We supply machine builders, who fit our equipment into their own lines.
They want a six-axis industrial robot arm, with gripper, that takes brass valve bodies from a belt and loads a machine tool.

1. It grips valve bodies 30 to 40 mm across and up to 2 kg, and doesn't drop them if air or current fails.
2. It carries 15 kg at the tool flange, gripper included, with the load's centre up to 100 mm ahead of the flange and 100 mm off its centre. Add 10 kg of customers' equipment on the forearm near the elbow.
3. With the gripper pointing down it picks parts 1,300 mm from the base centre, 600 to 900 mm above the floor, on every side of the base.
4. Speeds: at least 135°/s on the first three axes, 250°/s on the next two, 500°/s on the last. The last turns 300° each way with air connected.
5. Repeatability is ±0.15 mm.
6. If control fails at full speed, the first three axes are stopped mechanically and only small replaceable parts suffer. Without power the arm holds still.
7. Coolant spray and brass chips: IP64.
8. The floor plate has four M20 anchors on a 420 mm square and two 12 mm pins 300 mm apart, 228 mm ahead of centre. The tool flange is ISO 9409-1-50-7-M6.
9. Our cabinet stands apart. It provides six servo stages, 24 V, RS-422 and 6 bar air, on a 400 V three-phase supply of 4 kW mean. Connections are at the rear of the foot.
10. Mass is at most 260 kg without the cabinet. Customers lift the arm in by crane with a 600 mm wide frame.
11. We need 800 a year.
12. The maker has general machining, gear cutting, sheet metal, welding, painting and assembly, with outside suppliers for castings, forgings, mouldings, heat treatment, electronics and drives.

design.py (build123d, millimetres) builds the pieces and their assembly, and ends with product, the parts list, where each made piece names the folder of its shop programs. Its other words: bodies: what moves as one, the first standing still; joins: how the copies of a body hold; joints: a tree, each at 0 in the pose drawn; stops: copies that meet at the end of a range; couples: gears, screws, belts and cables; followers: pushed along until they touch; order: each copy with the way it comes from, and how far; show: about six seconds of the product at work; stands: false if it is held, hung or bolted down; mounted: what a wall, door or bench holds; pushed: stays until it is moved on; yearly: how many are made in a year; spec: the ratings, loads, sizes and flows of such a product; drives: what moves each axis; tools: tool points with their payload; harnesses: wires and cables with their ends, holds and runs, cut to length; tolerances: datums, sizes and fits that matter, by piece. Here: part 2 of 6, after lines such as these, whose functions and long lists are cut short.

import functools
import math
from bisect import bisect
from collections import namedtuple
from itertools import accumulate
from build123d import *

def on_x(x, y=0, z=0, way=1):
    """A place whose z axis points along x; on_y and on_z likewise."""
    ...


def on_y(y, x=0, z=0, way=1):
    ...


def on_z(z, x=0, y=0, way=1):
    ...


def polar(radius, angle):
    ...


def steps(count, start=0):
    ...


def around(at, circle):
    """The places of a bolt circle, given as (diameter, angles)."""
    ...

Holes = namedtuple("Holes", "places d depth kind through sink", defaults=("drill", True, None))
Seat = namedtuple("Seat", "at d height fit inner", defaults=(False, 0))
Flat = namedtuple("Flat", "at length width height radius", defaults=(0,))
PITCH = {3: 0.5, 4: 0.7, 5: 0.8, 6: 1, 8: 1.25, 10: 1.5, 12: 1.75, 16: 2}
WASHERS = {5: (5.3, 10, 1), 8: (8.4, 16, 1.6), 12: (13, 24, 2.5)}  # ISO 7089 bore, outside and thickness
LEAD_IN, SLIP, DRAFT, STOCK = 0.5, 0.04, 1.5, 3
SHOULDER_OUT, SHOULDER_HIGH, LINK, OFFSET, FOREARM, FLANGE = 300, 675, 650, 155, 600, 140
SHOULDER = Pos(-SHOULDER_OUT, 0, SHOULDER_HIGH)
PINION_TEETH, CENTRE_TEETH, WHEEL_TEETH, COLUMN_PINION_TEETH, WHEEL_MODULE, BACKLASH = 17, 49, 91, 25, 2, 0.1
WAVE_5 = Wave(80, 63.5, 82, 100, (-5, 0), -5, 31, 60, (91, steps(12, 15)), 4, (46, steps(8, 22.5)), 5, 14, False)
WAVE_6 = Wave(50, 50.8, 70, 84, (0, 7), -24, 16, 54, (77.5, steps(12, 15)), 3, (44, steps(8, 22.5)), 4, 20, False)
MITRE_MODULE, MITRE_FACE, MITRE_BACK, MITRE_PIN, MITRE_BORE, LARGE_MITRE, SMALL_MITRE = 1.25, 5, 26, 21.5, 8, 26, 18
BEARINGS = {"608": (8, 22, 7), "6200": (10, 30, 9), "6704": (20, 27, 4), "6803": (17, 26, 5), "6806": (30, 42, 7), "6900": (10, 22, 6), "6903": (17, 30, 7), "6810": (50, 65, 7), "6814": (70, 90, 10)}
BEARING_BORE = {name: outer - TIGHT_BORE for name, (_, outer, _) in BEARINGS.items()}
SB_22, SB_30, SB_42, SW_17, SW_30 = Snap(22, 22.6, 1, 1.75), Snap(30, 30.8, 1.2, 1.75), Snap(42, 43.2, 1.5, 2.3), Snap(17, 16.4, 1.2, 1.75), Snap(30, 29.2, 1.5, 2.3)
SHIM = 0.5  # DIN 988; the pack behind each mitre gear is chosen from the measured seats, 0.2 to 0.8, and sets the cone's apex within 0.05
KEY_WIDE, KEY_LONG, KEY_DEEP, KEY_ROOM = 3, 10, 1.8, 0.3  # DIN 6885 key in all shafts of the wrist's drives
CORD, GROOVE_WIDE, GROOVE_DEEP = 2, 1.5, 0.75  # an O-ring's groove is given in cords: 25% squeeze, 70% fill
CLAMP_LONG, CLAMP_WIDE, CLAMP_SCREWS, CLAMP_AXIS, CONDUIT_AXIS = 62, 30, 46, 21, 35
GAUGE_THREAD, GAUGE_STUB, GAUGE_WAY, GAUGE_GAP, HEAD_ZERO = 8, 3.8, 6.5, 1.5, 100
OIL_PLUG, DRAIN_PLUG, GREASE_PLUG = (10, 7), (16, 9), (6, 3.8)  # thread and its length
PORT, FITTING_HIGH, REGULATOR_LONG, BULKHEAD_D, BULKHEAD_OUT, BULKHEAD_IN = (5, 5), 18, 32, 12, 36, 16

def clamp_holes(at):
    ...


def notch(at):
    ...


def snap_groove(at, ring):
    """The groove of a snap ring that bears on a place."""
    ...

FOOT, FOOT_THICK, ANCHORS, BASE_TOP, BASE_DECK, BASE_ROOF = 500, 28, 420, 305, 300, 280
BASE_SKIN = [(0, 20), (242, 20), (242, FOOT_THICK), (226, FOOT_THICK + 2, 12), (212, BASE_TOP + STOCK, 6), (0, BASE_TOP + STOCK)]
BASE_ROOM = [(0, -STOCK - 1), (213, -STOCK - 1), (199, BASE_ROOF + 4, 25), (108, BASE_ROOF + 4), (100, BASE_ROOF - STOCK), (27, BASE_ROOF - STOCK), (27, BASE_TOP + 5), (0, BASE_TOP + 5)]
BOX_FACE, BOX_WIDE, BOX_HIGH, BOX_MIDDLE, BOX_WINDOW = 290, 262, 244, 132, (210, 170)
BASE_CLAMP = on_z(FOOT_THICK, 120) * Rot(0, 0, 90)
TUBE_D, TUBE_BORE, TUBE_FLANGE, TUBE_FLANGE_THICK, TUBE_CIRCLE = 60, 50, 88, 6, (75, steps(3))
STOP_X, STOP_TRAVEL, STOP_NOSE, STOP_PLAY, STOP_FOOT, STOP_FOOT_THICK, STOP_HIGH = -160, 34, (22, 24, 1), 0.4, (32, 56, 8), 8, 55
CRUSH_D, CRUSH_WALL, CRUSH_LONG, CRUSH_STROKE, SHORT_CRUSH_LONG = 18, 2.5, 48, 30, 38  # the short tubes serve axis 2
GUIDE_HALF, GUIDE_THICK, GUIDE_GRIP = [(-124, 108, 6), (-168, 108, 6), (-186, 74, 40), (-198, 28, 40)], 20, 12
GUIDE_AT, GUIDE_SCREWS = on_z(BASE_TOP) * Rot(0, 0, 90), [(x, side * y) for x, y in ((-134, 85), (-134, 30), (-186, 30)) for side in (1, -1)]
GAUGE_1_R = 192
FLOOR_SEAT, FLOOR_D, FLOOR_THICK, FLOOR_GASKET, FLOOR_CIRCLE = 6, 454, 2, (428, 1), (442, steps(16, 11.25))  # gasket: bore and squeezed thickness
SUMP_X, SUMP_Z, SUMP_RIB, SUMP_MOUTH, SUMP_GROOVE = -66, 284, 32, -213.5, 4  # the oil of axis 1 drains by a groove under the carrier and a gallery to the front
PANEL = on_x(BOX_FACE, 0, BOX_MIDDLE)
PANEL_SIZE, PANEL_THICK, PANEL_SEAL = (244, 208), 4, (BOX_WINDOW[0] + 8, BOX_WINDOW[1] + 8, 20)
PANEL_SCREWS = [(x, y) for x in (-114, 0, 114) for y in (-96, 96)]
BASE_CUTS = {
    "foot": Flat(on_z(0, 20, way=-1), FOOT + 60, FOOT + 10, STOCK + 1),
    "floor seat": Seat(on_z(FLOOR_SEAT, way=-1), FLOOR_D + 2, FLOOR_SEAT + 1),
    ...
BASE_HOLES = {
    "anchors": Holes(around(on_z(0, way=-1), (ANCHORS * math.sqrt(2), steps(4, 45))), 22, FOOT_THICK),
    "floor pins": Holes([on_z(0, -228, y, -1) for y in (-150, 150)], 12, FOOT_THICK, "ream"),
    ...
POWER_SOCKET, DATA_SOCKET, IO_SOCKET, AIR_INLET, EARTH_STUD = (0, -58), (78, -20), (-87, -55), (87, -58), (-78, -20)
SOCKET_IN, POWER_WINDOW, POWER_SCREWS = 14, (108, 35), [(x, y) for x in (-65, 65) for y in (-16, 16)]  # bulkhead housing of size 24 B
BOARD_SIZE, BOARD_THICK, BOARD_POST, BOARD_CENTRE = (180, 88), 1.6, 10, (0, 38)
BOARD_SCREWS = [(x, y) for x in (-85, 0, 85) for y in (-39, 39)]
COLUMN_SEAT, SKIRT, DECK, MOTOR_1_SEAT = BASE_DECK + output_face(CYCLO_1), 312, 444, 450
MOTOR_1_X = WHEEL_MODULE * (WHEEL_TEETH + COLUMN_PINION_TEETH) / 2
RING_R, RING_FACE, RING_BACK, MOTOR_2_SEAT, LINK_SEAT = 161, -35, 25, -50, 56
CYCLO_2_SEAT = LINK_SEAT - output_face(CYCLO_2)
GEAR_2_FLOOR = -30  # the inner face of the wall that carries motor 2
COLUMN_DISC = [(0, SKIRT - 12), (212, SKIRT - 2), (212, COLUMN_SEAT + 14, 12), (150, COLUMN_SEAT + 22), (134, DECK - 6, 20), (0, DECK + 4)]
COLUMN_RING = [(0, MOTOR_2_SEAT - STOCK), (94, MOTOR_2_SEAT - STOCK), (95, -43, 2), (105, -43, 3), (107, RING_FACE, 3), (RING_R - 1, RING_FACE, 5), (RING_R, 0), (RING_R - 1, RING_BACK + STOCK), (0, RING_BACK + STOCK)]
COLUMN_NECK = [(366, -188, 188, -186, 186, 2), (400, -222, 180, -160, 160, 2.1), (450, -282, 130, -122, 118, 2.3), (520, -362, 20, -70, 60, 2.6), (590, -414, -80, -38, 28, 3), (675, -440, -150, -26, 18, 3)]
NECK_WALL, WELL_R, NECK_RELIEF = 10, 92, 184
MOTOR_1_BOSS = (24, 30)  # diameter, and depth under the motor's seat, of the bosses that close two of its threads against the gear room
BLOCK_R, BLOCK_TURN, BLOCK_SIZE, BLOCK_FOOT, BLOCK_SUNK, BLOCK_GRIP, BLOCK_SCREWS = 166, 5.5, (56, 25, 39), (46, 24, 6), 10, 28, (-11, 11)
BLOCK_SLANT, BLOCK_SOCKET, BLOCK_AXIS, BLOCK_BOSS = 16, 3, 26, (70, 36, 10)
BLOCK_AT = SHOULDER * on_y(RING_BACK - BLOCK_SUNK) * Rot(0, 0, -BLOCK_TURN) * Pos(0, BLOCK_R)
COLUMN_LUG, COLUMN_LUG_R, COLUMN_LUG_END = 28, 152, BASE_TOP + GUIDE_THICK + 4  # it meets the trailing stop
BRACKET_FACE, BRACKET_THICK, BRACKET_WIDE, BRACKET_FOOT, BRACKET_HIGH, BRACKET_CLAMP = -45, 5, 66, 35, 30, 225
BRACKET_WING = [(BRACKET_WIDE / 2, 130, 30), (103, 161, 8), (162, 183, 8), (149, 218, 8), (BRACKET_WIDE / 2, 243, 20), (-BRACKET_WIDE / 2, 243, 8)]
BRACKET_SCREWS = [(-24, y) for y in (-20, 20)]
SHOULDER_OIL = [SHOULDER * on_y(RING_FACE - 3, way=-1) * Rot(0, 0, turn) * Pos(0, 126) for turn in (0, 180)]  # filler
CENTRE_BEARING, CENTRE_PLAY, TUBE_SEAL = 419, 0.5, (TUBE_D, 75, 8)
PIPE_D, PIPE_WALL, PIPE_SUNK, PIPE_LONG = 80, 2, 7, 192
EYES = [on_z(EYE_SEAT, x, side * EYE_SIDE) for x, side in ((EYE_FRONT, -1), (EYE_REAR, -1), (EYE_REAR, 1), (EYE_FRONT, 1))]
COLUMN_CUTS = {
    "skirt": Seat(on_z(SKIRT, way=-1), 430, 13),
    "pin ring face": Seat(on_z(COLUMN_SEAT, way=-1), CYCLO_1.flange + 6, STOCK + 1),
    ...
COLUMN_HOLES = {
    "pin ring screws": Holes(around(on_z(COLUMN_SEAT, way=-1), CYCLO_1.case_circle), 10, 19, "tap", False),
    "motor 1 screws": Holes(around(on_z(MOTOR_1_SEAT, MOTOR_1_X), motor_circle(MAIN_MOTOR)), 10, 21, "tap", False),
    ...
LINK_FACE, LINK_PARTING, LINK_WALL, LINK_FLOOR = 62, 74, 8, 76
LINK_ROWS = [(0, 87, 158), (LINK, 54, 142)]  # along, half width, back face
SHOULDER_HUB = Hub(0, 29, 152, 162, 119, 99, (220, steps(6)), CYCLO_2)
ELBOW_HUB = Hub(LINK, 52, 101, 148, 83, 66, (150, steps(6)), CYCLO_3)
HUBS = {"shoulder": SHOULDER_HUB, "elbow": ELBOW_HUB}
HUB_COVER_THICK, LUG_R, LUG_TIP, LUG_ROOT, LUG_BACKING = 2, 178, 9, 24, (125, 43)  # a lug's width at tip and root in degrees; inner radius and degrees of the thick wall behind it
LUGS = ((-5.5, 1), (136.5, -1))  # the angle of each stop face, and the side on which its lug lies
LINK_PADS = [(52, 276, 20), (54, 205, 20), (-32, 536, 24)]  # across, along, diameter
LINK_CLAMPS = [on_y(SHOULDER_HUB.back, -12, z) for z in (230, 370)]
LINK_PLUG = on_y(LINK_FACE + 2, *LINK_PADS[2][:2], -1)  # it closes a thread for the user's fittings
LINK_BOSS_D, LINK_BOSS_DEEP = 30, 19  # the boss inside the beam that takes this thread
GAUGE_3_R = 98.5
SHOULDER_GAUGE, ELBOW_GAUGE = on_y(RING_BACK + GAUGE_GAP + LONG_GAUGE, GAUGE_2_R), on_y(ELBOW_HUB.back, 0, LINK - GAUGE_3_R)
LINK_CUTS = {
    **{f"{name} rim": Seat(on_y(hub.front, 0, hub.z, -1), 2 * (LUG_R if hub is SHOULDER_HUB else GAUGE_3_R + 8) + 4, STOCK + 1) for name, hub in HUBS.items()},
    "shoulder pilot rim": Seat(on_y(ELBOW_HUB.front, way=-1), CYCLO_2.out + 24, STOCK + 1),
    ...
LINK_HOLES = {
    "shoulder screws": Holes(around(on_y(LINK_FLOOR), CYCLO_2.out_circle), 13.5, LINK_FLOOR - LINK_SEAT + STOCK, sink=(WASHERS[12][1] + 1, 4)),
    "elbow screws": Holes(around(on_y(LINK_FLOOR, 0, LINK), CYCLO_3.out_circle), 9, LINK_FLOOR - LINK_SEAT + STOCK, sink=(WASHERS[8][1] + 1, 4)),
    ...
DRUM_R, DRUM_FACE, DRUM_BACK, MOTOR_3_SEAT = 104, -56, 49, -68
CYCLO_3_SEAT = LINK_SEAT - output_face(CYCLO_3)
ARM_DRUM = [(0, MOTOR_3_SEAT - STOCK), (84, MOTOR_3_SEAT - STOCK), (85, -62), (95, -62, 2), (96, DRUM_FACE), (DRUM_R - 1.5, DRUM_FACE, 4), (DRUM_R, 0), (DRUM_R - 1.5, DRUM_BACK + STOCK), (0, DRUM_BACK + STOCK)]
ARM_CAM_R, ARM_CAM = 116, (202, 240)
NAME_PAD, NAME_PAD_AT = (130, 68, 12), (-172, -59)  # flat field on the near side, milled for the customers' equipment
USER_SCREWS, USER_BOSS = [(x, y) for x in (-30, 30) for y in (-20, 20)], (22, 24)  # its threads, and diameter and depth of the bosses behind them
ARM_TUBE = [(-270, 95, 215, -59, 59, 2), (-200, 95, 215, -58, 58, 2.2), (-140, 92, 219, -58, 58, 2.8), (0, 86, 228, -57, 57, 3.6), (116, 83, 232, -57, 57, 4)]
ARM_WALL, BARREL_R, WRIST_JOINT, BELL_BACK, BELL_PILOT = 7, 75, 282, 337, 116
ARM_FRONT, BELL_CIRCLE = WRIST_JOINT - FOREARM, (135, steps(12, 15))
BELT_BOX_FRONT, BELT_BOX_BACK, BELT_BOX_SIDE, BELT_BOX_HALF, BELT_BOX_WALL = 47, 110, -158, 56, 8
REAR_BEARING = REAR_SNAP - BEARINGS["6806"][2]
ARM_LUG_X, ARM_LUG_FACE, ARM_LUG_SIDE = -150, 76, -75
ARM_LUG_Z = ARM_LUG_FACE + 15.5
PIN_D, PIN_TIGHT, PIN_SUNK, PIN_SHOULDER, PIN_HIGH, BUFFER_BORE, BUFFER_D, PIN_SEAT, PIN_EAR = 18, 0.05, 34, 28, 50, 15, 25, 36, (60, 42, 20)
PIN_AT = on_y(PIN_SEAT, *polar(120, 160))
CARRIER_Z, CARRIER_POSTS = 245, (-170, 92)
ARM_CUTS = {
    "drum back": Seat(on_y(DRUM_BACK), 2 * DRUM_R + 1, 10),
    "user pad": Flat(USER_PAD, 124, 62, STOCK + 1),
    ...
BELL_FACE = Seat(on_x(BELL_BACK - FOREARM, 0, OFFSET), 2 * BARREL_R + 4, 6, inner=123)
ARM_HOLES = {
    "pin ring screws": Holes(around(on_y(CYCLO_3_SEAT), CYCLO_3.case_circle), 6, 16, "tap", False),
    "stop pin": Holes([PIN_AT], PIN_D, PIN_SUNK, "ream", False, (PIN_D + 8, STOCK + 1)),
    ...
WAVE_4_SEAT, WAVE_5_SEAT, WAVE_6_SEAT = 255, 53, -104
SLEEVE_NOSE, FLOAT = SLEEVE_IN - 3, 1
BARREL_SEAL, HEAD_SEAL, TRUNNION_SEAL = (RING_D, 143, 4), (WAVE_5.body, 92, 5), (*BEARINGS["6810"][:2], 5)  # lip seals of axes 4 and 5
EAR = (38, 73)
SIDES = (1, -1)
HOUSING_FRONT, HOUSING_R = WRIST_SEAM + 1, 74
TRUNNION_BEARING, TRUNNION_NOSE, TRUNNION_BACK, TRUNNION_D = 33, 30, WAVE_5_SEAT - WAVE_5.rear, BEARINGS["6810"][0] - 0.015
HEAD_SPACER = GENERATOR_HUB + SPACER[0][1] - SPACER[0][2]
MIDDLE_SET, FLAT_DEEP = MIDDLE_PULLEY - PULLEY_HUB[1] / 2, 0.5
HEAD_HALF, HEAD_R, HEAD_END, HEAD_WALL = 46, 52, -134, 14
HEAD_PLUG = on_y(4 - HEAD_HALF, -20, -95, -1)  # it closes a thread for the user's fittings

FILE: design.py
HEAD_GAUGE_R, HEAD_GAUGE_TURN, HEAD_BOSS = 47, 35, -65
HEAD_GAUGE = Rot(0, 0, HEAD_GAUGE_TURN) * on_x(HEAD_GAUGE_R, 0, -122)  # beside the way of the buffer
HEAD_GREASE = [on_x(HEAD_R - 4, y) for y in (-20, 4)]  # inlet and outlet of the mitre gears' room
HEAD_NOTCH = Rot(0, -90 - HEAD_ZERO, 0) * on_y(-HEAD_HALF, *EAR, -1)
TORQUE_ANGLE = 127
TORQUE_PIN, TORQUE_PIN_SEAT = polar(49, TORQUE_ANGLE), HEAD_END + 8  # keeps the swivel ring from turning
HEAD_CUTS = {
    **{f"side {side}": Flat(on_y(side * HEAD_HALF, 0, -42, side) * Rot(0, 0, 90), 200, 130, 6) for side in SIDES},
    "reducer room": Seat(on_y(WAVE_5_SEAT - WAVE_5.face + 2), WAVE_5.body + 3, HEAD_HALF - WAVE_5_SEAT + WAVE_5.face - 2),
    "side seal": Seat(on_y(HEAD_HALF - HEAD_SEAL[2]), *HEAD_SEAL[1:], True),
    "output pilot": Seat(on_y(WAVE_5_SEAT - WAVE_5.face), WAVE_5.out, 2, True),
    "trunnion bearing": Seat(on_y(-TRUNNION_BEARING, way=-1), BEARING_BORE["6810"], HEAD_HALF - TRUNNION_BEARING, True),
    "journal relief": Seat(on_y(2 * FLOAT - TRUNNION_NOSE, way=-1), 60, TRUNNION_BEARING - TRUNNION_NOSE + 2 * FLOAT),
    "gear room": Seat(on_y(HEAD_WALL, way=-1), 42, TRUNNION_BEARING + HEAD_WALL),
    "end": Seat(on_z(HEAD_END, way=-1), 104, 6),
    "seal seat": Seat(on_z(WAVE_6_SEAT, way=-1), WAVE_6.flange + 1, WAVE_6_SEAT - HEAD_END, True),
    "reducer pilot": Seat(on_z(WAVE_6_SEAT + 28, way=-1), WAVE_6.body, 28, True),
    "boss face": Seat(on_z(HEAD_BOSS, way=-1), 46, STOCK + 1),
    "shaft bearing": Seat(on_z(SHIM - MITRE_BACK, way=-1), BEARINGS["6200"][1], SHIM - MITRE_BACK - HEAD_BOSS, True),
    "snap groove": snap_groove(on_z(-HEAD_SPACER - SHIM, way=-1), SB_30),
    "gear passage": Seat(on_z(-8, way=-1), 26, MITRE_BACK - SHIM - 8)}
HEAD_HOLES = {
    "output screws": Holes(around(on_y(HEAD_WALL + 3.5, way=-1), WAVE_5.out_circle), 5.5, 10, sink=(WASHERS[5][1] + 0.5, 56)),
    "reducer screws": Holes(around(on_z(WAVE_6_SEAT, way=-1), WAVE_6.case_circle), 3, 10, "tap", False),
    "torque pin": Holes([on_z(TORQUE_PIN_SEAT, *TORQUE_PIN, -1)], 5, 9, "ream", False, (8, 9)),
    "fitting thread": Holes([HEAD_PLUG], GREASE_PLUG[0], 6, "tap", False, (20, 4)),
    "zero notch": notch(HEAD_NOTCH),
    "grease ports": Holes(HEAD_GREASE, GREASE_PLUG[0], 7, "tap", False, (12, 5)),
    "grease ways": Holes(HEAD_GREASE, 4, 28),
    "gauge": Holes([HEAD_GAUGE], GAUGE_THREAD, 5, "tap", sink=(19, 15))}
FLANGE_D, FLANGE_BORE, FLANGE_PCD, FLANGE_PIN = 63, 31.5, 50, 6  # ISO 9409-1-50-7-M6
FLANGE_SEAT = WAVE_6_SEAT - WAVE_6.face
TOOL_FACE = on_z(-FLANGE, way=-1)
FLANGE_HOLES = {
    "tool screws": Holes(around(TOOL_FACE, (FLANGE_PCD, steps(8)[1:])), 6, 10, "tap", False),
    "tool pin": Holes(around(TOOL_FACE, (FLANGE_PCD, (0,))), FLANGE_PIN, 7, "ream", False),
    "reducer screws": Holes(around(on_z(FLANGE_SEAT - 7.5, way=-1), WAVE_6.out_circle), 4.5, 8, sink=(8, FLANGE + FLANGE_SEAT - 7.5)),
    "zero notch": notch(HEAD_GAUGE * Pos(0, 0, FLANGE_D / 2 - HEAD_GAUGE_R))}
# Air passes axis 6 in a swivel: from the ring's ports into three grooves of the adapter's neck, and on through drillings
NECK_LONG, NECK_FLOOR, NECK_GROOVES = 37, 59.85, [3 + 4.5 * k for k in range(7)]  # O-rings and air by turns; these O-rings run, and are squeezed 8 to 18%
ADAPTER_SIZE, ADAPTER_CIRCLE = (88, 64, NECK_LONG + 7), (FLANGE_PCD, steps(4, 45))
AIR_WAY, AIR_CIRCLE, PORT_RING = 2.5, (28, (90, 180, 270)), (3, 1.5)
SWIVEL_BORE, SWIVEL_TOP, SWIVEL_BOTTOM, SWIVEL_HALF, SWIVEL_FAR = FLANGE_D + 0.3, HEAD_END - 0.5, 0.6 - FLANGE - NECK_LONG, 39, 46
# A slit guide ring lies in each end of the swivel ring, with 0.1 to 0.25 of play on flange and neck; its slit takes up its growth when warm. The lower one stands out as the thrust face.
SWIVEL_BUSH, BUSH_SLIT, ANODISE_ROOM = (FLANGE_D + 0.1, 67, 4), 2, 0.06
BUSH_SEATS = {"upper bush": Seat(on_z(SWIVEL_TOP - SWIVEL_BUSH[2]), SWIVEL_BUSH[1] + ANODISE_ROOM, SWIVEL_BUSH[2], True),
              "lower bush": Seat(on_z(SWIVEL_BOTTOM + SWIVEL_BUSH[2] - 0.5, way=-1), SWIVEL_BUSH[1] + ANODISE_ROOM, SWIVEL_BUSH[2] - 0.5, True)}
SWIVEL_SLANT, SWIVEL_FACE = 55, 42  # the ports are turned from the rear toward the far side, where the hoses clear the fork
SWIVEL_PORTS = [Rot(0, 0, SWIVEL_SLANT) * on_x(SWIVEL_FACE, y, -FLANGE - z) for y, z in zip((13, 0, -13), NECK_GROOVES[1::2])]
GRIPPER_SIZE, GRIPPER_SCREWS, GRIPPER_PINS = (88, 60, 34), [(x, y) for x in (-34, 34) for y in (-23, 23)], [(-37, 8), (37, -8)]
GRIPPER_AT, GRIPPER_GRIP = TOOL_FACE * Pos(0, 0, ADAPTER_SIZE[2]), 24
JAW_SIZE, JAW_X, JAW_STROKE, JAW_SCREWS, JAW_PINION = (32, 22), 27, 10, (-10, 10), (0.7, 14)
FINGER_SIZE, FINGER_TIP, FINGER_LONG = (32, 26, 20), 9, 40
ADAPTER_HOLES = {
    "flange screws": Holes(around(on_z(NECK_LONG + 0.7), ADAPTER_CIRCLE), 6.6, NECK_LONG + 0.7, sink=(11, ADAPTER_SIZE[2] - NECK_LONG - 0.7)),
    "gripper screws": Holes([on_z(ADAPTER_SIZE[2], *p) for p in GRIPPER_SCREWS], 5, ADAPTER_SIZE[2] - NECK_LONG, "tap"),
    "gripper pins": Holes([on_z(ADAPTER_SIZE[2], *p) for p in GRIPPER_PINS], 5, ADAPTER_SIZE[2] - NECK_LONG, "ream"),
    **{f"air way {k + 1}": Holes([at], PORT_RING[0], at.position.Z - z + 2, through=False, sink=(6.5, GROOVE_DEEP * PORT_RING[1]))
       for k, (at, z) in enumerate(zip(around(on_z(ADAPTER_SIZE[2] - GROOVE_DEEP * PORT_RING[1]), AIR_CIRCLE), NECK_GROOVES[1::2]))}}
NECK_HOLES = {
    "flange pin": Holes([on_z(0, FLANGE_PCD / 2, way=-1)], FLANGE_PIN + 0.03, ADAPTER_SIZE[2], "ream"),
    "cross drillings": Holes([Rot(0, 0, angle) * on_x(NECK_FLOOR / 2, 0, z) for angle, z in zip(AIR_CIRCLE[1], NECK_GROOVES[1::2])], AIR_WAY, (NECK_FLOOR - AIR_CIRCLE[0]) / 2, through=False)}
SWIVEL_SLOT = Flat(on_z(SWIVEL_TOP - 8, *TORQUE_PIN) * Rot(0, 0, TORQUE_ANGLE), 6.5, 5.06, 8, 3)
SWIVEL_HOLES = {"ports": Holes(SWIVEL_PORTS, PORT[0], PORT[1] + 0.5, "tap", False), "air ways": Holes(SWIVEL_PORTS, AIR_WAY, 15)}
FINGER_HOLES = {"screws": Holes([on_z(FINGER_SIZE[2] - 6, x) for x in JAW_SCREWS], 5.5, FINGER_SIZE[2] - 6, sink=(9.5, 6))}

# ---------------------------------------------------------------- valve carrier, in the forearm's frame
CARRIER_FRONT, CARRIER_BACK, CARRIER_WALL_END, CARRIER_NEAR, CARRIER_FAR, CARRIER_HIGH, CARRIER_THICK = -212, 108, 76, -70, 54, 63, 4
CARRIER_TOP = CARRIER_Z + CARRIER_THICK
VALVE_AT, VALVE_SCREWS, VALVE_PORTS = on_y(CARRIER_NEAR, -14, 285, -1), [(-15, -18), (15, -18)], [(13, 4), (0, 4), (-13, 4)]
HOLDING_AT, HOLDING_SCREWS, HOLDING_AXIS, HOLDING_PIPES = on_z(CARRIER_TOP, -147, -28), [(7, 33), (7, 46)], 130, (-8, 14)
MANIFOLD_AT, MANIFOLD_SCREWS = on_z(CARRIER_TOP, -1, 15), [(-10, 18), (10, 18)]
CONDUIT_CLAMP = on_z(CARRIER_TOP, 66, 15) * Rot(0, 0, 90)
PURGE_AT = on_x(CARRIER_FRONT, -51, 282, -1)


# ================================================================ features
def corners(points):
    """Each corner of a polygon as one point, or as start, middle and end of an arc where a third number gives its radius."""
    found = []
    for before, (x, y, *radius), after in zip([points[-1], *points], points, [*points[1:], points[0]]):
        tip = Vector(x, y)
        if not radius:
            found.append([tip])
            continue
        u, v = ((Vector(*p[:2]) - tip).normalized() for p in (before, after))
        half = math.acos(u.dot(v)) / 2
        reach, bulge = radius[0] / math.tan(half), radius[0] / math.sin(half) - radius[0]
        found.append([tip + u * reach, tip + (u + v).normalized() * bulge, tip + v * reach])
    return found


def outline(points):
    area = sum(a[0] * b[1] - a[1] * b[0] for a, b in zip(points, [*points[1:], points[0]]))
    found = corners(points if area > 0 else points[::-1])
    edges = []
    for corner, following in zip(found, [*found[1:], found[0]]):
        edges += [Edge.make_three_point_arc(*corner)] if len(corner) == 3 else []
        edges.append(Edge.make_line(corner[-1], following[0]))
    return Face(Wire(edges))


def oblong(length, width, radius=0):
    with BuildSketch() as sketch:
        if 2 * radius >= width:
            SlotOverall(length, width)
        elif radius:
            RectangleRounded(length, width, radius)
        else:
            Rectangle(length, width)
    return sketch.face()


def band(inner, outer, start, end):
    return [(inner / 2, start), (outer / 2, start), (outer / 2, end), (inner / 2, end)]


def turned(profile, at=Location(), mode=Mode.ADD):
    """Revolves a profile of (radius, height) about the z axis of a place."""
    revolve(at * Plane.XZ.location * outline(profile), Axis(at), mode=mode)


def rod(d, start, end, at=Location(), mode=Mode.ADD):
    with Locations(at * Pos(0, 0, (start + end) / 2)):
        Cylinder(d / 2, abs(end - start), mode=mode)


def bore(d, start, end, at=Location()):
    rod(d, start, end, at, Mode.SUBTRACT)


def prism(face, start, end, at=Location(), mode=Mode.ADD):
    extrude(at * Pos(0, 0, start) * face, end - start, dir=Plane(at).z_dir, mode=mode)


def pad(length, width, radius, height, at, mode=Mode.ADD, draft=DRAFT):
    """A drafted boss with round corners; the sizes are those of its root."""
    less = 2 * height * math.tan(math.radians(draft))
    loft([at * oblong(length, width, radius), at * Pos(0, 0, height) * oblong(length - less, width - less, radius - less / 2)], ruled=True, mode=mode)


def hexagon(flats):
    return outline([polar(flats / math.sqrt(3), angle) for angle in steps(6)])


def drill_size(holes):
    return {"drill": holes.d, "ream": round(holes.d - (0.2 if holes.d <= 13 else 0.5), 1), "tap": round(holes.d - PITCH.get(holes.d, 0) + 0.01, 1)}[holes.kind]


def drill_depth(holes):
    """How deep the drill's full diameter goes: past the thread or the reamed length of a blind hole."""
    return holes.depth + (0 if holes.through else {"drill": 0, "ream": 1, "tap": 1.7 * PITCH.get(holes.d, 0)}[holes.kind])


def machine(cuts=None, holes=None):
    """Takes the seats, flats and holes of a piece's tables out of the part being built."""
    for cut in (cuts or {}).values():
        if isinstance(cut, Flat):
            prism(oblong(cut.length, cut.width, cut.radius), 0, cut.height, cut.at, Mode.SUBTRACT)
            continue
        r, top = cut.d / 2, cut.height
        mouth = [(r, top - LEAD_IN), (r + LEAD_IN, top)] if cut.fit else [(r, top)]
        turned([(cut.inner / 2, 0), (r, 0), *mouth, (cut.inner / 2, top)], cut.at, Mode.SUBTRACT)
    for group in (holes or {}).values():
        r, core, deep = group.d / 2, drill_size(group) / 2, drill_depth(group)
        mouth = [(0, group.sink[1]), (group.sink[0] / 2, group.sink[1]), (group.sink[0] / 2, 0)] if group.sink else [(0, 0)]
        end = [(0, -deep)] if group.through else [(core, -group.depth), (core, -deep), (0, -deep - 0.6 * core)][2 * (core == r):]
        tool = Solid.revolve(Plane.XZ.location * outline([*mouth, (r, 0), (r, -group.depth), *end]), 360, Axis.Z)
        add([at * tool for at in group.places], mode=Mode.SUBTRACT)


def section(x, y0, y1, z0, z1, fullness):
    """A smooth outline across x, widest at z = 0 and drafted to both sides; fullness 2 is an ellipse, 6 nearly square."""
    y, half, edges = (y0 + y1) / 2, (y1 - y0) / 2, []
    for high in (z1, z0):
        lean = min(math.tan(math.radians(DRAFT)) * abs(high), 0.6 * half)
        turns = [k * math.pi / 400 for k in range(401)]
        rise = [abs(math.sin(t)) ** (2 / fullness) if 0 < k < 400 else 0 for k, t in enumerate(turns)]
        fine = [Vector(x, y + (half - lean * r) * math.copysign(abs(math.cos(t)) ** (2 / fullness), math.cos(t)), high * r) for t, r in zip(turns, rise)]
        run = [0, *accumulate((b - a).length for a, b in zip(fine, fine[1:]))]
        spots = [(bisect(run, s := run[-1] * k / 12) - 1, s) for k in range(1, 12)]
        points = [fine[0], *(fine[i] + (fine[i + 1] - fine[i]) * ((s - run[i]) / (run[i + 1] - run[i])) for i, s in spots), fine[-1]]
        ways = [Vector(0, -lean, way * high).normalized() * (run[-1] / 12) for way in (1, -1)]
        edges.append(Edge.make_spline(points, ways, parameters=list(range(13)), scale=False))
    return Wire(edges)


def sculpted(rows, at, count=16):
    """A loft through rows, evened out along curves that never overshoot them."""
    gaps = [math.hypot(b[0] - a[0], max(abs(v - u) for u, v in zip(a[1:5], b[1:5]))) for a, b in zip(rows, rows[1:])]
    rates = [[(v - u) / h for u, v in zip(a, b)] for a, b, h in zip(rows, rows[1:], gaps)]
    slopes = [rates[0], *([2 * p * q / (p + q) if p * q > 0 else 0 for p, q in zip(a, b)] for a, b in zip(rates, rates[1:])), rates[-1]]
    wires = []
    for i in range(count):
        s, k = i * sum(gaps) / (count - 1), 0
        while k < len(gaps) - 1 and s > gaps[k]:
            s, k = s - gaps[k], k + 1
        t, h = s / gaps[k], gaps[k]
        wires.append(at * section(*[(1 + 2 * t) * (1 - t) ** 2 * a + t * (1 - t) ** 2 * h * p + t * t * (3 - 2 * t) * b + t * t * (t - 1) * h * q
                                    for a, b, p, q in zip(rows[k], rows[k + 1], slopes[k], slopes[k + 1])]))
    return Solid.make_loft(wires)


def inside(rows, wall):
    return [(x, a + wall, b - wall, c + wall, d - wall, n) for x, a, b, c, d, n in rows]


def flank(module, teeth):
    """(radius, half the tooth's angle) from root to tip of a 20 degree involute tooth."""
    pitch, pressure = module * teeth / 2, math.radians(20)
    base, root, tip = pitch * math.cos(pressure), pitch - 1.25 * module, pitch + module
    involute = lambda a: math.tan(a) - a
    half = lambda r: math.degrees((math.pi * module / 2 - BACKLASH) / (2 * pitch) + involute(pressure) - involute(math.acos(min(base / r, 1))))
    start = max(base, root)
    return [(r, half(r)) for r in [root] * (root < base) + [start, (start + tip) / 2, tip]]


def spur(module, teeth):
    """The outline of a spur gear with a tooth on +x."""
    side, edges = flank(module, teeth), []
    for angle in steps(teeth):
        up, down = [polar(r, angle - a) for r, a in side], [polar(r, angle + a) for r, a in side]
        edges += [Edge.make_three_point_arc(*up[-3:]), Edge.make_line(up[-1], down[-1]), Edge.make_three_point_arc(*down[-3:]),
                  Edge.make_line(down[0], polar(side[0][0], angle + 360 / teeth - side[0][1]))]
        edges += [Edge.make_line(*points[:2]) for points in (up, down) if len(side) > 3]
    return Face(Wire(edges))


def keyway(shaft, key, start, end):
    """The slot in a hub for a parallel key that stands on +x."""
    reach = shaft / 2 + key[1] + KEY_ROOM
    prism(Pos(reach / 2, 0) * oblong(reach, key[0]), start, end, mode=Mode.SUBTRACT)


def shaft_profile(lands, inner=0, edge=0.3):
    """The turned outline of a stepped shaft, with a chamfer at each end."""
    points = [(d / 2, z) for d, start, end in lands for z in (start, end)]
    (r0, z0), (r1, z1) = points[0], points[-1]
    return [(inner / 2, z0), (r0 - edge, z0), (r0, z0 + edge), *points[1:-1], (r1, z1 - edge), (r1 - edge, z1), (inner / 2, z1)]


def radial(radius, z):
    """A place on a shaft's +x side, with its own x along the shaft."""
    return Plane((radius, 0, z), (0, 0, 1), (1, 0, 0)).location


def key_seat(z, d=10):
    return Flat(radial(d / 2 - KEY_DEEP, z), KEY_LONG, KEY_WIDE, KEY_DEEP + 0.5, KEY_WIDE / 2)


def opposite(radius, z):
    """A place on the side of a shaft that is away from its key."""
    return Rot(0, 0, 180) * radial(radius, z)


def set_flat(d, z):
    return Flat(opposite(d / 2 - FLAT_DEEP, z) * Rot(0, 0, 90), 16, 4.6, 1, 2.3)


def pin_hole(z):
    return Holes([radial(MITRE_BORE / 2, z)], 3, MITRE_BORE, "ream")


# ================================================================ base
@functools.cache
def base_skin():
    with BuildPart() as skin:
        pad(FOOT, FOOT, 40, FOOT_THICK + STOCK, on_z(-STOCK), draft=3)
        turned(BASE_SKIN)
        pad(2 * 120, BOX_WIDE, 14, BOX_HIGH + STOCK, on_z(-STOCK, BOX_FACE + 6 - 120), draft=1.02)
        for angle in steps(4, 45):  # ribs beside the anchors
            for side in (-38, 38):
                at = Rot(0, 0, angle) * Pos(0, side)
                loft([at * Pos(240, 0, FOOT_THICK - 1) * oblong(90, 18, 6), at * Pos(203, 0, 150) * oblong(16, 11, 4)], ruled=True)
    return skin.part


@functools.cache
def base_room():
    with BuildPart() as room:
        turned(BASE_ROOM)
        prism(oblong(*BOX_WINDOW, 16), -18, 12, PANEL)
        prism(Pos(0, -8) * oblong(BOX_WINDOW[0] + 16, BOX_WINDOW[1] + 36, 16), -140, -18, PANEL)
        prism(oblong(440, 44), -FOOT_THICK - 10, 0, BASE_CLAMP, Mode.SUBTRACT)  # bar that carries the harness clamp
        prism(oblong(200, SUMP_RIB, SUMP_RIB / 2), SUMP_Z - SUMP_RIB / 2, BASE_TOP, on_z(0, SUMP_X + SUMP_RIB / 2 - 100), Mode.SUBTRACT)  # rib round the oil gallery
    return room.part


def make_base():
    with BuildPart() as base:
        add(base_skin())
        add(base_room(), mode=Mode.SUBTRACT)
        machine(BASE_CUTS, BASE_HOLES)
    return base.part


SEAL_CONE = (2, 5.5)  # depth and length of the 20 degree cone that enters a lip seal, DIN 3760
TUBE_LONG = MOTOR_1_SEAT + 2 - BASE_ROOF
TUBE_OUTSIDE = [(TUBE_FLANGE / 2, -TUBE_FLANGE_THICK), (TUBE_FLANGE / 2, 0), ((TUBE_D - SLIP) / 2, 0), ((TUBE_D - SLIP) / 2, TUBE_LONG - SEAL_CONE[1]), (TUBE_D / 2 - SEAL_CONE[0], TUBE_LONG)]
TUBE_INSIDE = [(TUBE_BORE / 2 + 1.5, TUBE_LONG), (TUBE_BORE / 2, TUBE_LONG - 4), (TUBE_BORE / 2, -1), (TUBE_BORE / 2 + 4, -TUBE_FLANGE_THICK)]
TUBE_HOLES = {"screws": Holes(around(on_z(-TUBE_FLANGE_THICK, way=-1), TUBE_CIRCLE), 5.5, TUBE_FLANGE_THICK)}
TUBE_GROOVE = (TUBE_D - 2 * GROOVE_DEEP * CORD, 10, 10 + GROOVE_WIDE * CORD)


def make_cable_tube():
    with BuildPart() as tube:
        turned(TUBE_OUTSIDE + TUBE_INSIDE)
        turned(band(TUBE_GROOVE[0], TUBE_D, *TUBE_GROOVE[1:]), mode=Mode.SUBTRACT)
        machine(holes=TUBE_HOLES)
    return tube.part


def make_trailing_stop():
    """The column's lug pushes this slider from one end of its guide to the other, which gives axis 1 more than a turn."""
    with BuildPart() as slider:
        prism(oblong(*STOP_FOOT), 0, STOP_FOOT_THICK)
        prism(oblong(*STOP_NOSE), STOP_FOOT_THICK, STOP_HIGH)
    return slider.part


def crush_tube(long):
    """The cross holes start the first fold at 30 kN; a plain tube would ask 45."""
    starters = Holes([Rot(0, 0, turn) * radial(CRUSH_D / 2, long - 8) for turn in (0, 90)], 4, CRUSH_D)
    with BuildPart() as tube:
        turned(band(CRUSH_D - 2 * CRUSH_WALL, CRUSH_D, 0, long))
        machine(holes={"fold starters": starters})
    return tube.part


def make_crush_tube():
    return crush_tube(CRUSH_LONG)


def make_short_crush_tube():
    return crush_tube(SHORT_CRUSH_LONG)


GUIDE_OUTLINE, CRUSH_FACE = GUIDE_HALF + [(x, -y, r) for x, y, r in GUIDE_HALF[::-1]], STOP_TRAVEL + STOP_NOSE[1] / 2
GUIDE_SLOT = Flat(on_z(-0.5, STOP_X) * Rot(0, 0, 90), 2 * (CRUSH_FACE + CRUSH_LONG), STOP_NOSE[0] + STOP_PLAY, GUIDE_THICK + 0.5, 3.5)
GUIDE_HOLES = {
    "screws": Holes([on_z(GUIDE_GRIP, *p) for p in GUIDE_SCREWS], 8.5, GUIDE_GRIP, sink=(14, GUIDE_THICK - GUIDE_GRIP)),
    "corner reliefs": Holes([on_z(GUIDE_THICK, STOP_X + x * (GUIDE_SLOT.width / 2 - 1.5), y * (GUIDE_SLOT.length / 2 - 2)) for x in (1, -1) for y in (1, -1)], 6, GUIDE_THICK),
    "zero notch": notch(on_z(GUIDE_THICK, -GAUGE_1_R))}


def make_stop_guide():
    with BuildPart() as guide:
        prism(outline(GUIDE_OUTLINE), 0, GUIDE_THICK)
        machine({"slot": GUIDE_SLOT}, GUIDE_HOLES)
    return guide.part


PANEL_HOLES = {
    "socket screws": Holes([on_z(PANEL_THICK, *POWER_SOCKET) * Pos(*p) for p in POWER_SCREWS], 4, PANEL_THICK, "tap"),
    "board posts": Holes([on_z(PANEL_THICK, *BOARD_CENTRE) * Pos(*p) for p in BOARD_SCREWS], 3, PANEL_THICK, "tap")}
PANEL_PORTS = {DATA_SOCKET: 20, IO_SOCKET: 16, AIR_INLET: BULKHEAD_D, EARTH_STUD: 8}

def make_connector_panel():
    with BuildPart() as panel:
        with BuildSketch():
            RectangleRounded(*PANEL_SIZE, 8)
            with Locations(POWER_SOCKET):
                RectangleRounded(*POWER_WINDOW, 3, mode=Mode.SUBTRACT)
            for place, d in [*PANEL_PORTS.items(), *((p, 5) for p in PANEL_SCREWS)]:
                with Locations(place):
                    Circle((d + 0.5) / 2, mode=Mode.SUBTRACT)
        extrude(amount=PANEL_THICK)
        outer, inner = (oblong(PANEL_SEAL[0] + more, PANEL_SEAL[1] + more, PANEL_SEAL[2] + more / 2) for more in (GROOVE_WIDE * CORD, -GROOVE_WIDE * CORD))
        prism(Face(outer.outer_wire(), [inner.outer_wire()]), 0, GROOVE_DEEP * CORD, mode=Mode.SUBTRACT)
        machine(holes=PANEL_HOLES)
    return panel.part


def make_resolver_board():
    with BuildPart() as board:
        with BuildSketch():
            Rectangle(*BOARD_SIZE)
            with Locations(BOARD_SCREWS):
                Circle(3.2 / 2, mode=Mode.SUBTRACT)
        extrude(amount=BOARD_THICK)
    return board.part


def make_floor_sheet():
    with BuildPart() as sheet:
        with BuildSketch():
            Circle(FLOOR_D / 2)
            with Locations(around(Location(), FLOOR_CIRCLE)):
                Circle(4.5 / 2, mode=Mode.SUBTRACT)
        extrude(amount=FLOOR_THICK)
    return sheet.part


def make_floor_gasket():
    """It is drawn as squeezed."""
    with BuildPart() as gasket:
        with BuildSketch():
            Circle(FLOOR_D / 2)
            Circle(FLOOR_GASKET[0] / 2, mode=Mode.SUBTRACT)
            with Locations(around(Location(), FLOOR_CIRCLE)):
                Circle(4.5 / 2, mode=Mode.SUBTRACT)
        extrude(amount=FLOOR_GASKET[1])
    return gasket.part


# ================================================================ column
NECK_PLANE = Plane((0, 0, 0), (0, 0, 1), (0, 1, 0))


def neck_reliefs(grow=0):
    """Keeps the neck clear of the screw ring on one side and of the link arm's hub on the other."""
    for y, radius, way in ((RING_FACE + 2, RING_R + 2, -1), (RING_BACK + 2, NECK_RELIEF, 1)):
        turned([(0, -grow), (radius + grow, -grow), (radius + grow + 70, 110), (0, 110)], SHOULDER * on_y(y, way=way), Mode.SUBTRACT)


@functools.cache
def column_skin():
    with BuildPart() as skin:
        add(sculpted(COLUMN_NECK, NECK_PLANE))
        neck_reliefs()
        turned(COLUMN_DISC)
        for side in SIDES:  # pads for the rating and warning plates
            pad(110, 54, 6, 14, on_y(side * 200, 0, SKIRT + 29, side), draft=6)
        turned([(0, COLUMN_SEAT + 2), (92, COLUMN_SEAT + 6), (99, DECK - 30), (99, MOTOR_1_SEAT + STOCK + 1), (0, MOTOR_1_SEAT + 10)], on_z(0, MOTOR_1_X))
        turned(COLUMN_RING, SHOULDER * on_y(0))
        for x, y, z in (at.position for at in EYES):
            side = math.copysign(1, y)
            pad(44, 50, 12, 64, on_y(y - side * 46, x, z - 19, side), draft=2)
        for at in SHOULDER_OIL:
            pad(50, 34, 6, 6, at * Pos(0, 0, -5), draft=8)
        cam = outline([(RING_R - 9, RING_FACE + 5), (173, RING_FACE + 7, 4), (174, 0), (173, 18, 4), (RING_R - 9, 20)])  # cast pad on the ring's front
        revolve(SHOULDER * on_y(0) * Rot(0, 0, 165) * Plane.XZ.location * cam, Axis(SHOULDER * on_y(0)), 32)
    return skin.part


@functools.cache
def column_rooms():
    """The gear room of axis 1, the hollow neck with the motor's well, and the gear room of axis 2."""
    with BuildPart() as lower:
        turned([(0, SKIRT - 14), (204, SKIRT - 14), (203, COLUMN_SEAT + 1, 5), (149, COLUMN_SEAT + 1), (146, COLUMN_SEAT - STOCK), (117, COLUMN_SEAT - STOCK),
                (117, COLUMN_SEAT + 28, 4), (102, COLUMN_SEAT + 42), (100, DECK - 20, 6), (58, DECK - 20, 3), (54, CENTRE_BEARING - STOCK), (34, CENTRE_BEARING - STOCK), (34, MOTOR_1_SEAT + STOCK), (0, MOTOR_1_SEAT + STOCK)])
        turned([(0, COLUMN_SEAT + 29), (62, COLUMN_SEAT + 29, 8), (62, MOTOR_1_SEAT + STOCK), (0, MOTOR_1_SEAT + STOCK)], on_z(0, MOTOR_1_X))
        turned([(0, COLUMN_SEAT + 23), (13, COLUMN_SEAT + 23, 3), (16, COLUMN_SEAT + 30), (0, COLUMN_SEAT + 30)], on_z(0, MOTOR_1_X))  # room for the pinion's screw
        boss, deep = MOTOR_1_BOSS
        for at in COLUMN_HOLES["motor 1 screws"].places[1:3]:
            turned([(0, -deep), (boss / 2 - 3, -deep, 2), (boss / 2, 5 - deep), (0, 5 - deep)], at, Mode.SUBTRACT)
        prism(Pos(0, COLUMN_LUG_R + 30) * oblong(COLUMN_LUG, 60, 4), COLUMN_LUG_END, COLUMN_SEAT + 2, mode=Mode.SUBTRACT)
    with BuildPart() as neck:
        add(sculpted(inside(COLUMN_NECK[1:-1], 1.3 * NECK_WALL), NECK_PLANE))
        neck_reliefs(NECK_WALL)
        bore(2 * RING_R - 4, -100, 100, SHOULDER * on_y(0))
        prism(oblong(*BLOCK_BOSS), -30, BLOCK_SUNK, BLOCK_AT, Mode.SUBTRACT)
        bore(240, COLUMN_SEAT, DECK)
        prism(Pos(170, 0) * oblong(400, 400), COLUMN_SEAT, SHOULDER_HIGH, mode=Mode.SUBTRACT)
        prism(Pos(MOTOR_1_X, 0) * oblong(2 * (MOTOR_1_X + WELL_R), 2 * WELL_R, WELL_R), DECK, 620)
        rod(206, DECK, 620, on_z(0, MOTOR_1_X))
        for d, x in ((156, 0), (192, MOTOR_1_X)):
            bore(d, DECK, MOTOR_1_SEAT + STOCK, on_z(0, x))
    with BuildPart() as upper:
        turned([(0, MOTOR_2_SEAT - 5), (22, MOTOR_2_SEAT - 5), (22, GEAR_2_FLOOR), (104, GEAR_2_FLOOR), (117, -26), (117, CYCLO_2_SEAT + STOCK), (144, CYCLO_2_SEAT + STOCK),
                (144, RING_BACK + 5), (0, RING_BACK + 5)], SHOULDER * on_y(0))
        for at in SHOULDER_OIL:  # ways from the plugs to the gear room
            prism(Pos(0, -10) * oblong(18, 36, 8), -18, -7.5, at)
    return lower.part, neck.part, upper.part


def make_column():
    with BuildPart() as column:
        add(column_skin())
        for room in column_rooms():
            add(room, mode=Mode.SUBTRACT)
        machine(COLUMN_CUTS, COLUMN_HOLES)
    return column.part


BLOCK_OUTLINE = [(x * (BLOCK_SIZE[0] / 2 + y * BLOCK_SIZE[1] / 2 * math.tan(math.radians(BLOCK_SLANT))), y * BLOCK_SIZE[1] / 2, 1) for x, y in ((1, 1), (-1, 1), (-1, -1), (1, -1))]
BLOCK_SOCKETS = {side: Seat(Pos(side * BLOCK_SIZE[0] / 2, 0, BLOCK_AXIS) * Rot(0, 0, -side * BLOCK_SLANT) * on_x(-side * BLOCK_SOCKET, way=side), CRUSH_D + 0.2, BLOCK_SOCKET) for side in (1, -1)}
BLOCK_HOLES = {"screws": Holes([on_z(BLOCK_GRIP, x) for x in BLOCK_SCREWS], 11, BLOCK_GRIP, sink=(17, BLOCK_SIZE[2] - BLOCK_GRIP))}


def make_stop_block():
    """Its sockets aim the crush tubes along the way of the link arm's lugs."""
    with BuildPart() as block:
        prism(oblong(*BLOCK_FOOT), 0, BLOCK_SUNK + 1)
        prism(outline(BLOCK_OUTLINE), BLOCK_SUNK + 1, BLOCK_SIZE[2])
        machine(BLOCK_SOCKETS, BLOCK_HOLES)
    return block.part


def make_standpipe():
    with BuildPart() as pipe:
        turned(band(PIPE_D - 2 * PIPE_WALL, PIPE_D, 0, PIPE_LONG))
    return pipe.part


COLUMN_CLAMP, WING_CLAMP = on_x(0, 0, BRACKET_CLAMP), on_x(0, 125, 190) * Rot(0, 0, 20)
BRACKET_HOLES = {"clamp screws": Holes(clamp_holes(COLUMN_CLAMP) + clamp_holes(WING_CLAMP), 6.6, BRACKET_THICK)}
BRACKET_UPRIGHT = [(-BRACKET_WIDE / 2, BRACKET_HIGH), (BRACKET_WIDE / 2, BRACKET_HIGH), *BRACKET_WING]


def make_harness_bracket():
    t = BRACKET_THICK
    with BuildPart() as bracket:
        prism(outline([(-BRACKET_FOOT, 0), (0, 0, 2 * t), (0, BRACKET_HIGH), (-t, BRACKET_HIGH), (-t, t, t), (-BRACKET_FOOT, t)]), -BRACKET_WIDE / 2, BRACKET_WIDE / 2, on_y(0, way=-1))
        prism(outline(BRACKET_UPRIGHT), -t, 0, on_x(0))
        for place in BRACKET_SCREWS:
            bore(6.6, 0, t, Pos(*place))
        machine(holes=BRACKET_HOLES)
    return bracket.part


# ================================================================ link arm
def link_beam(wall=0):
    faces = []
    for z, half, back in LINK_ROWS:
        side = [(half - 0.4 - wall, LINK_FACE + wall, 11 - wall), (half - wall, LINK_PARTING), (half - 3 - wall, back - wall, 16 - wall)]
        faces.append(Pos(0, 0, z) * outline(side + [(-x, *rest) for x, *rest in side[::-1]]))
    loft(faces, ruled=True)


@functools.cache
def link_skin():
    with BuildPart() as skin:
        link_beam()
        for hub in HUBS.values():
            turned([(0, hub.front - STOCK), (hub.radius - 1.5, hub.front - STOCK), (hub.radius, LINK_PARTING), (hub.radius - 5, LINK_PARTING + 24, 60),
                    (hub.back_radius, hub.back + STOCK), (0, hub.back + STOCK)], on_y(0, 0, hub.z))
        for hub in HUBS.values():
            turned([(0, LINK_FLOOR + 1), (hub.pocket, LINK_FLOOR + 1, 3), (hub.pocket + 3, hub.back + 5), (0, hub.back + 5)], on_y(0, 0, hub.z), Mode.SUBTRACT)
        for face, side in LUGS:  # lugs that meet the column's crush tubes
            lug = lambda less, turn: outline([polar(150 - less, face + side * (turn - 4)), (*polar(152 - less, face + side * turn), 7), (*polar(LUG_R + 1 - less, face + side * turn), 2),
                                              (*polar(LUG_R + 1 - less, face + side * (LUG_TIP - turn)), 9), polar(135, face + side * (LUG_ROOT - turn)), polar(115, face)])
            loft([on_y(y, way=-1) * lug(less, turn) for y, less, turn in ((SHOULDER_HUB.front - STOCK, 1.3, 0.2), (LINK_PARTING, 0, -0.3), (LINK_PARTING + 22, 30, 1))], ruled=True)
        for x, z, d in LINK_PADS:
            turned([(0, -2), (d / 2 + 2, -2), (d / 2 - 1, 2), (0, 2)], on_y(LINK_FACE, x, z, -1))
        pad(40, 50, 6, 5, on_y(LINK_FACE + 3, 30, 551, -1), draft=20)
        pad(12, 40, 5, 18, on_y(LINK_FACE + 2, -40, 156, -1), draft=5)  # rib by which axis 2 is brought near its zero
        turned([(0, -8), (14, -8), (12, STOCK), (0, STOCK)], ELBOW_GAUGE)
        turned([(0, ELBOW_HUB.front - STOCK), (7, ELBOW_HUB.front - STOCK), (8, LINK_FACE + 2), (0, LINK_FACE + 2)], on_y(0, 0, LINK - GAUGE_3_R))
        for at in LINK_CLAMPS:
            pad(CLAMP_LONG + 10, CLAMP_WIDE + 10, 8, 17 + STOCK, at * Pos(0, 0, -17), draft=8)
    return skin.part


@functools.cache
def link_room():
    with BuildPart() as room:
        link_beam(LINK_WALL)
        for hub in HUBS.values():
            turned([(0, hub.front - 5), (hub.radius - LINK_WALL - 1, hub.front - 5), (hub.radius - LINK_WALL - 1, LINK_PARTING + 4), (hub.radius - LINK_WALL - 6, LINK_PARTING + 24),
                    (hub.pocket + LINK_WALL, hub.back - 10), (0, hub.back - 10)], on_y(0, 0, hub.z))
        for hub in HUBS.values():
            turned([(0, ELBOW_HUB.front - STOCK), (hub.pocket + LINK_WALL + 2, ELBOW_HUB.front - STOCK), (hub.pocket + LINK_WALL + 2, hub.back - 44),
                    (hub.back_radius + 2, hub.back - 32), (hub.back_radius + 2, hub.back), (0, hub.back)], on_y(0, 0, hub.z), Mode.SUBTRACT)
        inner, wide = LUG_BACKING  # behind each lug the skirt is thick, and tied to the hub's floor
        backing = outline([(inner, 20), (150, 20), (150, LINK_FLOOR), (100, LINK_FLOOR), (100, ELBOW_HUB.front + 1), (inner, ELBOW_HUB.front + 1, 4)])
        for face, side in LUGS:
            revolve(on_y(0) * Rot(0, 0, -face - side * LUG_ROOT / 2 - wide / 2) * Plane.XZ.location * backing, Axis(on_y(0)), wide, mode=Mode.SUBTRACT)
        bore(LINK_BOSS_D, -LINK_BOSS_DEEP, 3, LINK_PLUG)
    return room.part


def make_link_arm():
    with BuildPart() as link:
        add(link_skin())
        add(link_room(), mode=Mode.SUBTRACT)
        machine(LINK_CUTS, LINK_HOLES)
    return link.part


def hub_cover(hub):
    with BuildPart() as cover:
        with BuildSketch():
            Circle(hub.back_radius - 1)
            with Locations(around(Location(), hub.circle)):
                Circle(5.5 / 2, mode=Mode.SUBTRACT)
        extrude(amount=HUB_COVER_THICK)
    return cover.part


def make_shoulder_cover():
    return hub_cover(SHOULDER_HUB)


def make_elbow_cover():
    return hub_cover(ELBOW_HUB)


# ================================================================ forearm
SIDE_VIEW = Plane.XZ


@functools.cache
def forearm_skin():
    half, side = BELT_BOX_HALF, BELT_BOX_SIDE
    with BuildPart() as box:
        prism(outline([(0, -half), (0, half), (side, half - 3, 14), (side, 3 - half, 14)]), BELT_BOX_FRONT - 6, BELT_BOX_BACK + 6, on_x(0, 0, OFFSET))
        prism(outline([(BELT_BOX_FRONT - 5, 1), (BELT_BOX_FRONT - 2, side - 1), (0, side - 1), (0, 1)]), 0, CARRIER_Z, mode=Mode.SUBTRACT)
    with BuildPart() as skin:
        add(sculpted(ARM_TUBE, SIDE_VIEW))
        add(box.part)
        for x in CARRIER_POSTS:
            loft([Pos(x, 0, z) * outline([(-w, 0), (2 - w, -y, w - 4), (w - 2, -y, w - 4), (w, 0), (w - 2, y, w - 4), (2 - w, y, w - 4)])
                  for z, w, y in ((OFFSET + 10, 22, 52), (CARRIER_Z + 4, 16, 45))], ruled=True)
        prism(outline([(0, CARRIER_Z + 3.5), (60, CARRIER_Z + 2), (60, CARRIER_Z + 9), (-60, CARRIER_Z + 9), (-60, CARRIER_Z + 2)]), -200, 120, on_x(0), Mode.SUBTRACT)
        prism(outline([(BELT_BOX_BACK + 5, 0), (BELT_BOX_BACK + 2, -160), (150, -160), (150, 160), (BELT_BOX_BACK + 2, 160)]), 0, 300, mode=Mode.SUBTRACT)
        back = BELL_BACK - FOREARM
        turned([(0, ARM_FRONT - 6), (HOUSING_R, ARM_FRONT - 2), (BARREL_R, back + 2), (56, back + 4), (0, back + 4)], on_x(0, 0, OFFSET))
        turned(ARM_DRUM, on_y(0))
        cam = lambda r, less: outline([polar(DRUM_R - 12, ARM_CAM[0] - 8 + less), (*polar(r, ARM_CAM[0] + less), 8), (*polar(r + 4, sum(ARM_CAM) / 2), 90),
                                       (*polar(r, ARM_CAM[1] - less), 8), polar(DRUM_R - 12, ARM_CAM[1] + 8 - less)])
        loft([on_y(y, way=-1) * cam(r, less) for y, r, less in ((DRUM_FACE + 5, ARM_CAM_R - 1.5, 1), (0, ARM_CAM_R, 0), (20, ARM_CAM_R - 1.5, 1))], ruled=True)
        pad(CLAMP_LONG + 4, 39, 7, -ARM_LUG_SIDE, on_y(0, ARM_LUG_X, ARM_LUG_Z, -1))
        pad(CLAMP_LONG + 4, 39, 7, 12, on_y(0, ARM_LUG_X, ARM_LUG_Z), draft=20)
        pad(70, 34, 7, 62, on_y(0, -98, 92, -1))
        pad(70, 34, 7, 10, on_y(0, -98, 92), draft=20)
        ear = PIN_AT * Pos(0, 0, -PIN_SEAT) * Rot(0, 0, 20) * Pos(10, 0)
        pad(*PIN_EAR, PIN_SEAT + 2, ear)
        pad(*PIN_EAR, 10, ear * Rot(180, 0, 0), draft=20)
        pad(*NAME_PAD, 14 + STOCK, on_y(NAME_PAD_AT[1] + 14, NAME_PAD_AT[0], OFFSET, -1), draft=20)
    return skin.part


@functools.cache
def forearm_rooms():
    """The shaft tunnel with the belt box, and the gear room of axis 3."""
    wall, side = BELT_BOX_FRONT + BELT_BOX_WALL, BELT_BOX_SIDE + 10
    with BuildPart() as tunnel:
        add(sculpted(inside(ARM_TUBE, ARM_WALL), SIDE_VIEW))
        prism(oblong(200, 200), BELT_BOX_FRONT - 4, 130, on_x(0, 0, OFFSET), Mode.SUBTRACT)
        bore(2 * DRUM_R - 2, -70, 70, on_y(0))
        for at in ARM_HOLES["user threads"].places:  # bosses behind the threads for the customers' equipment
            bore(USER_BOSS[0], -USER_BOSS[1], 3, at)
        turned([(0, ARM_FRONT - 8), (55, ARM_FRONT - 8), (55, -274), (48, -262), (0, -262)], on_x(0, 0, OFFSET))
        bore(60, REAR_BEARING - FOREARM - 5, wall, on_x(0, 0, OFFSET))
        rod(37, 0, wall, on_x(0, 0, OFFSET))
        prism(outline([(side, -42, 6), (-46, -42, 4), (-40, -53, 8), (46, -53, 16), (46, 58, 16), (-40, 58, 8), (-46, 42, 4), (side, 42, 6)]), wall, BELT_BOX_BACK + 7, on_x(0, 0, OFFSET))
        prism(oblong(86, 81, 7), 0, 1.5, ARM_CUTS["nut bar seat"].at, Mode.SUBTRACT)
    with BuildPart() as gears:
        turned([(0, MOTOR_3_SEAT - 5), (17, MOTOR_3_SEAT - 5), (17, -48), (50, -48), (56, -44), (93, -44, 6), (93, -10, 6), (77, -8), (77, CYCLO_3_SEAT + STOCK),
                (91, CYCLO_3_SEAT + STOCK), (91, DRUM_BACK + 5), (0, DRUM_BACK + 5)], on_y(0))
    return tunnel.part, gears.part


def make_forearm():
    with BuildPart() as arm:
        add(forearm_skin())
        for room in forearm_rooms():
            add(room, mode=Mode.SUBTRACT)
        machine({**ARM_CUTS, "screw face": BELL_FACE}, ARM_HOLES)
    return arm.part


MOTOR_PLATE_OUTLINE = [(BELT_BOX_SIDE + 1, -53, 12), (-58, -55, 11), (-46, -71, 16), (56, -71, 32), (56, 76, 32), (-46, 76, 16), (-58, 55, 11), (BELT_BOX_SIDE + 1, 53, 12)]
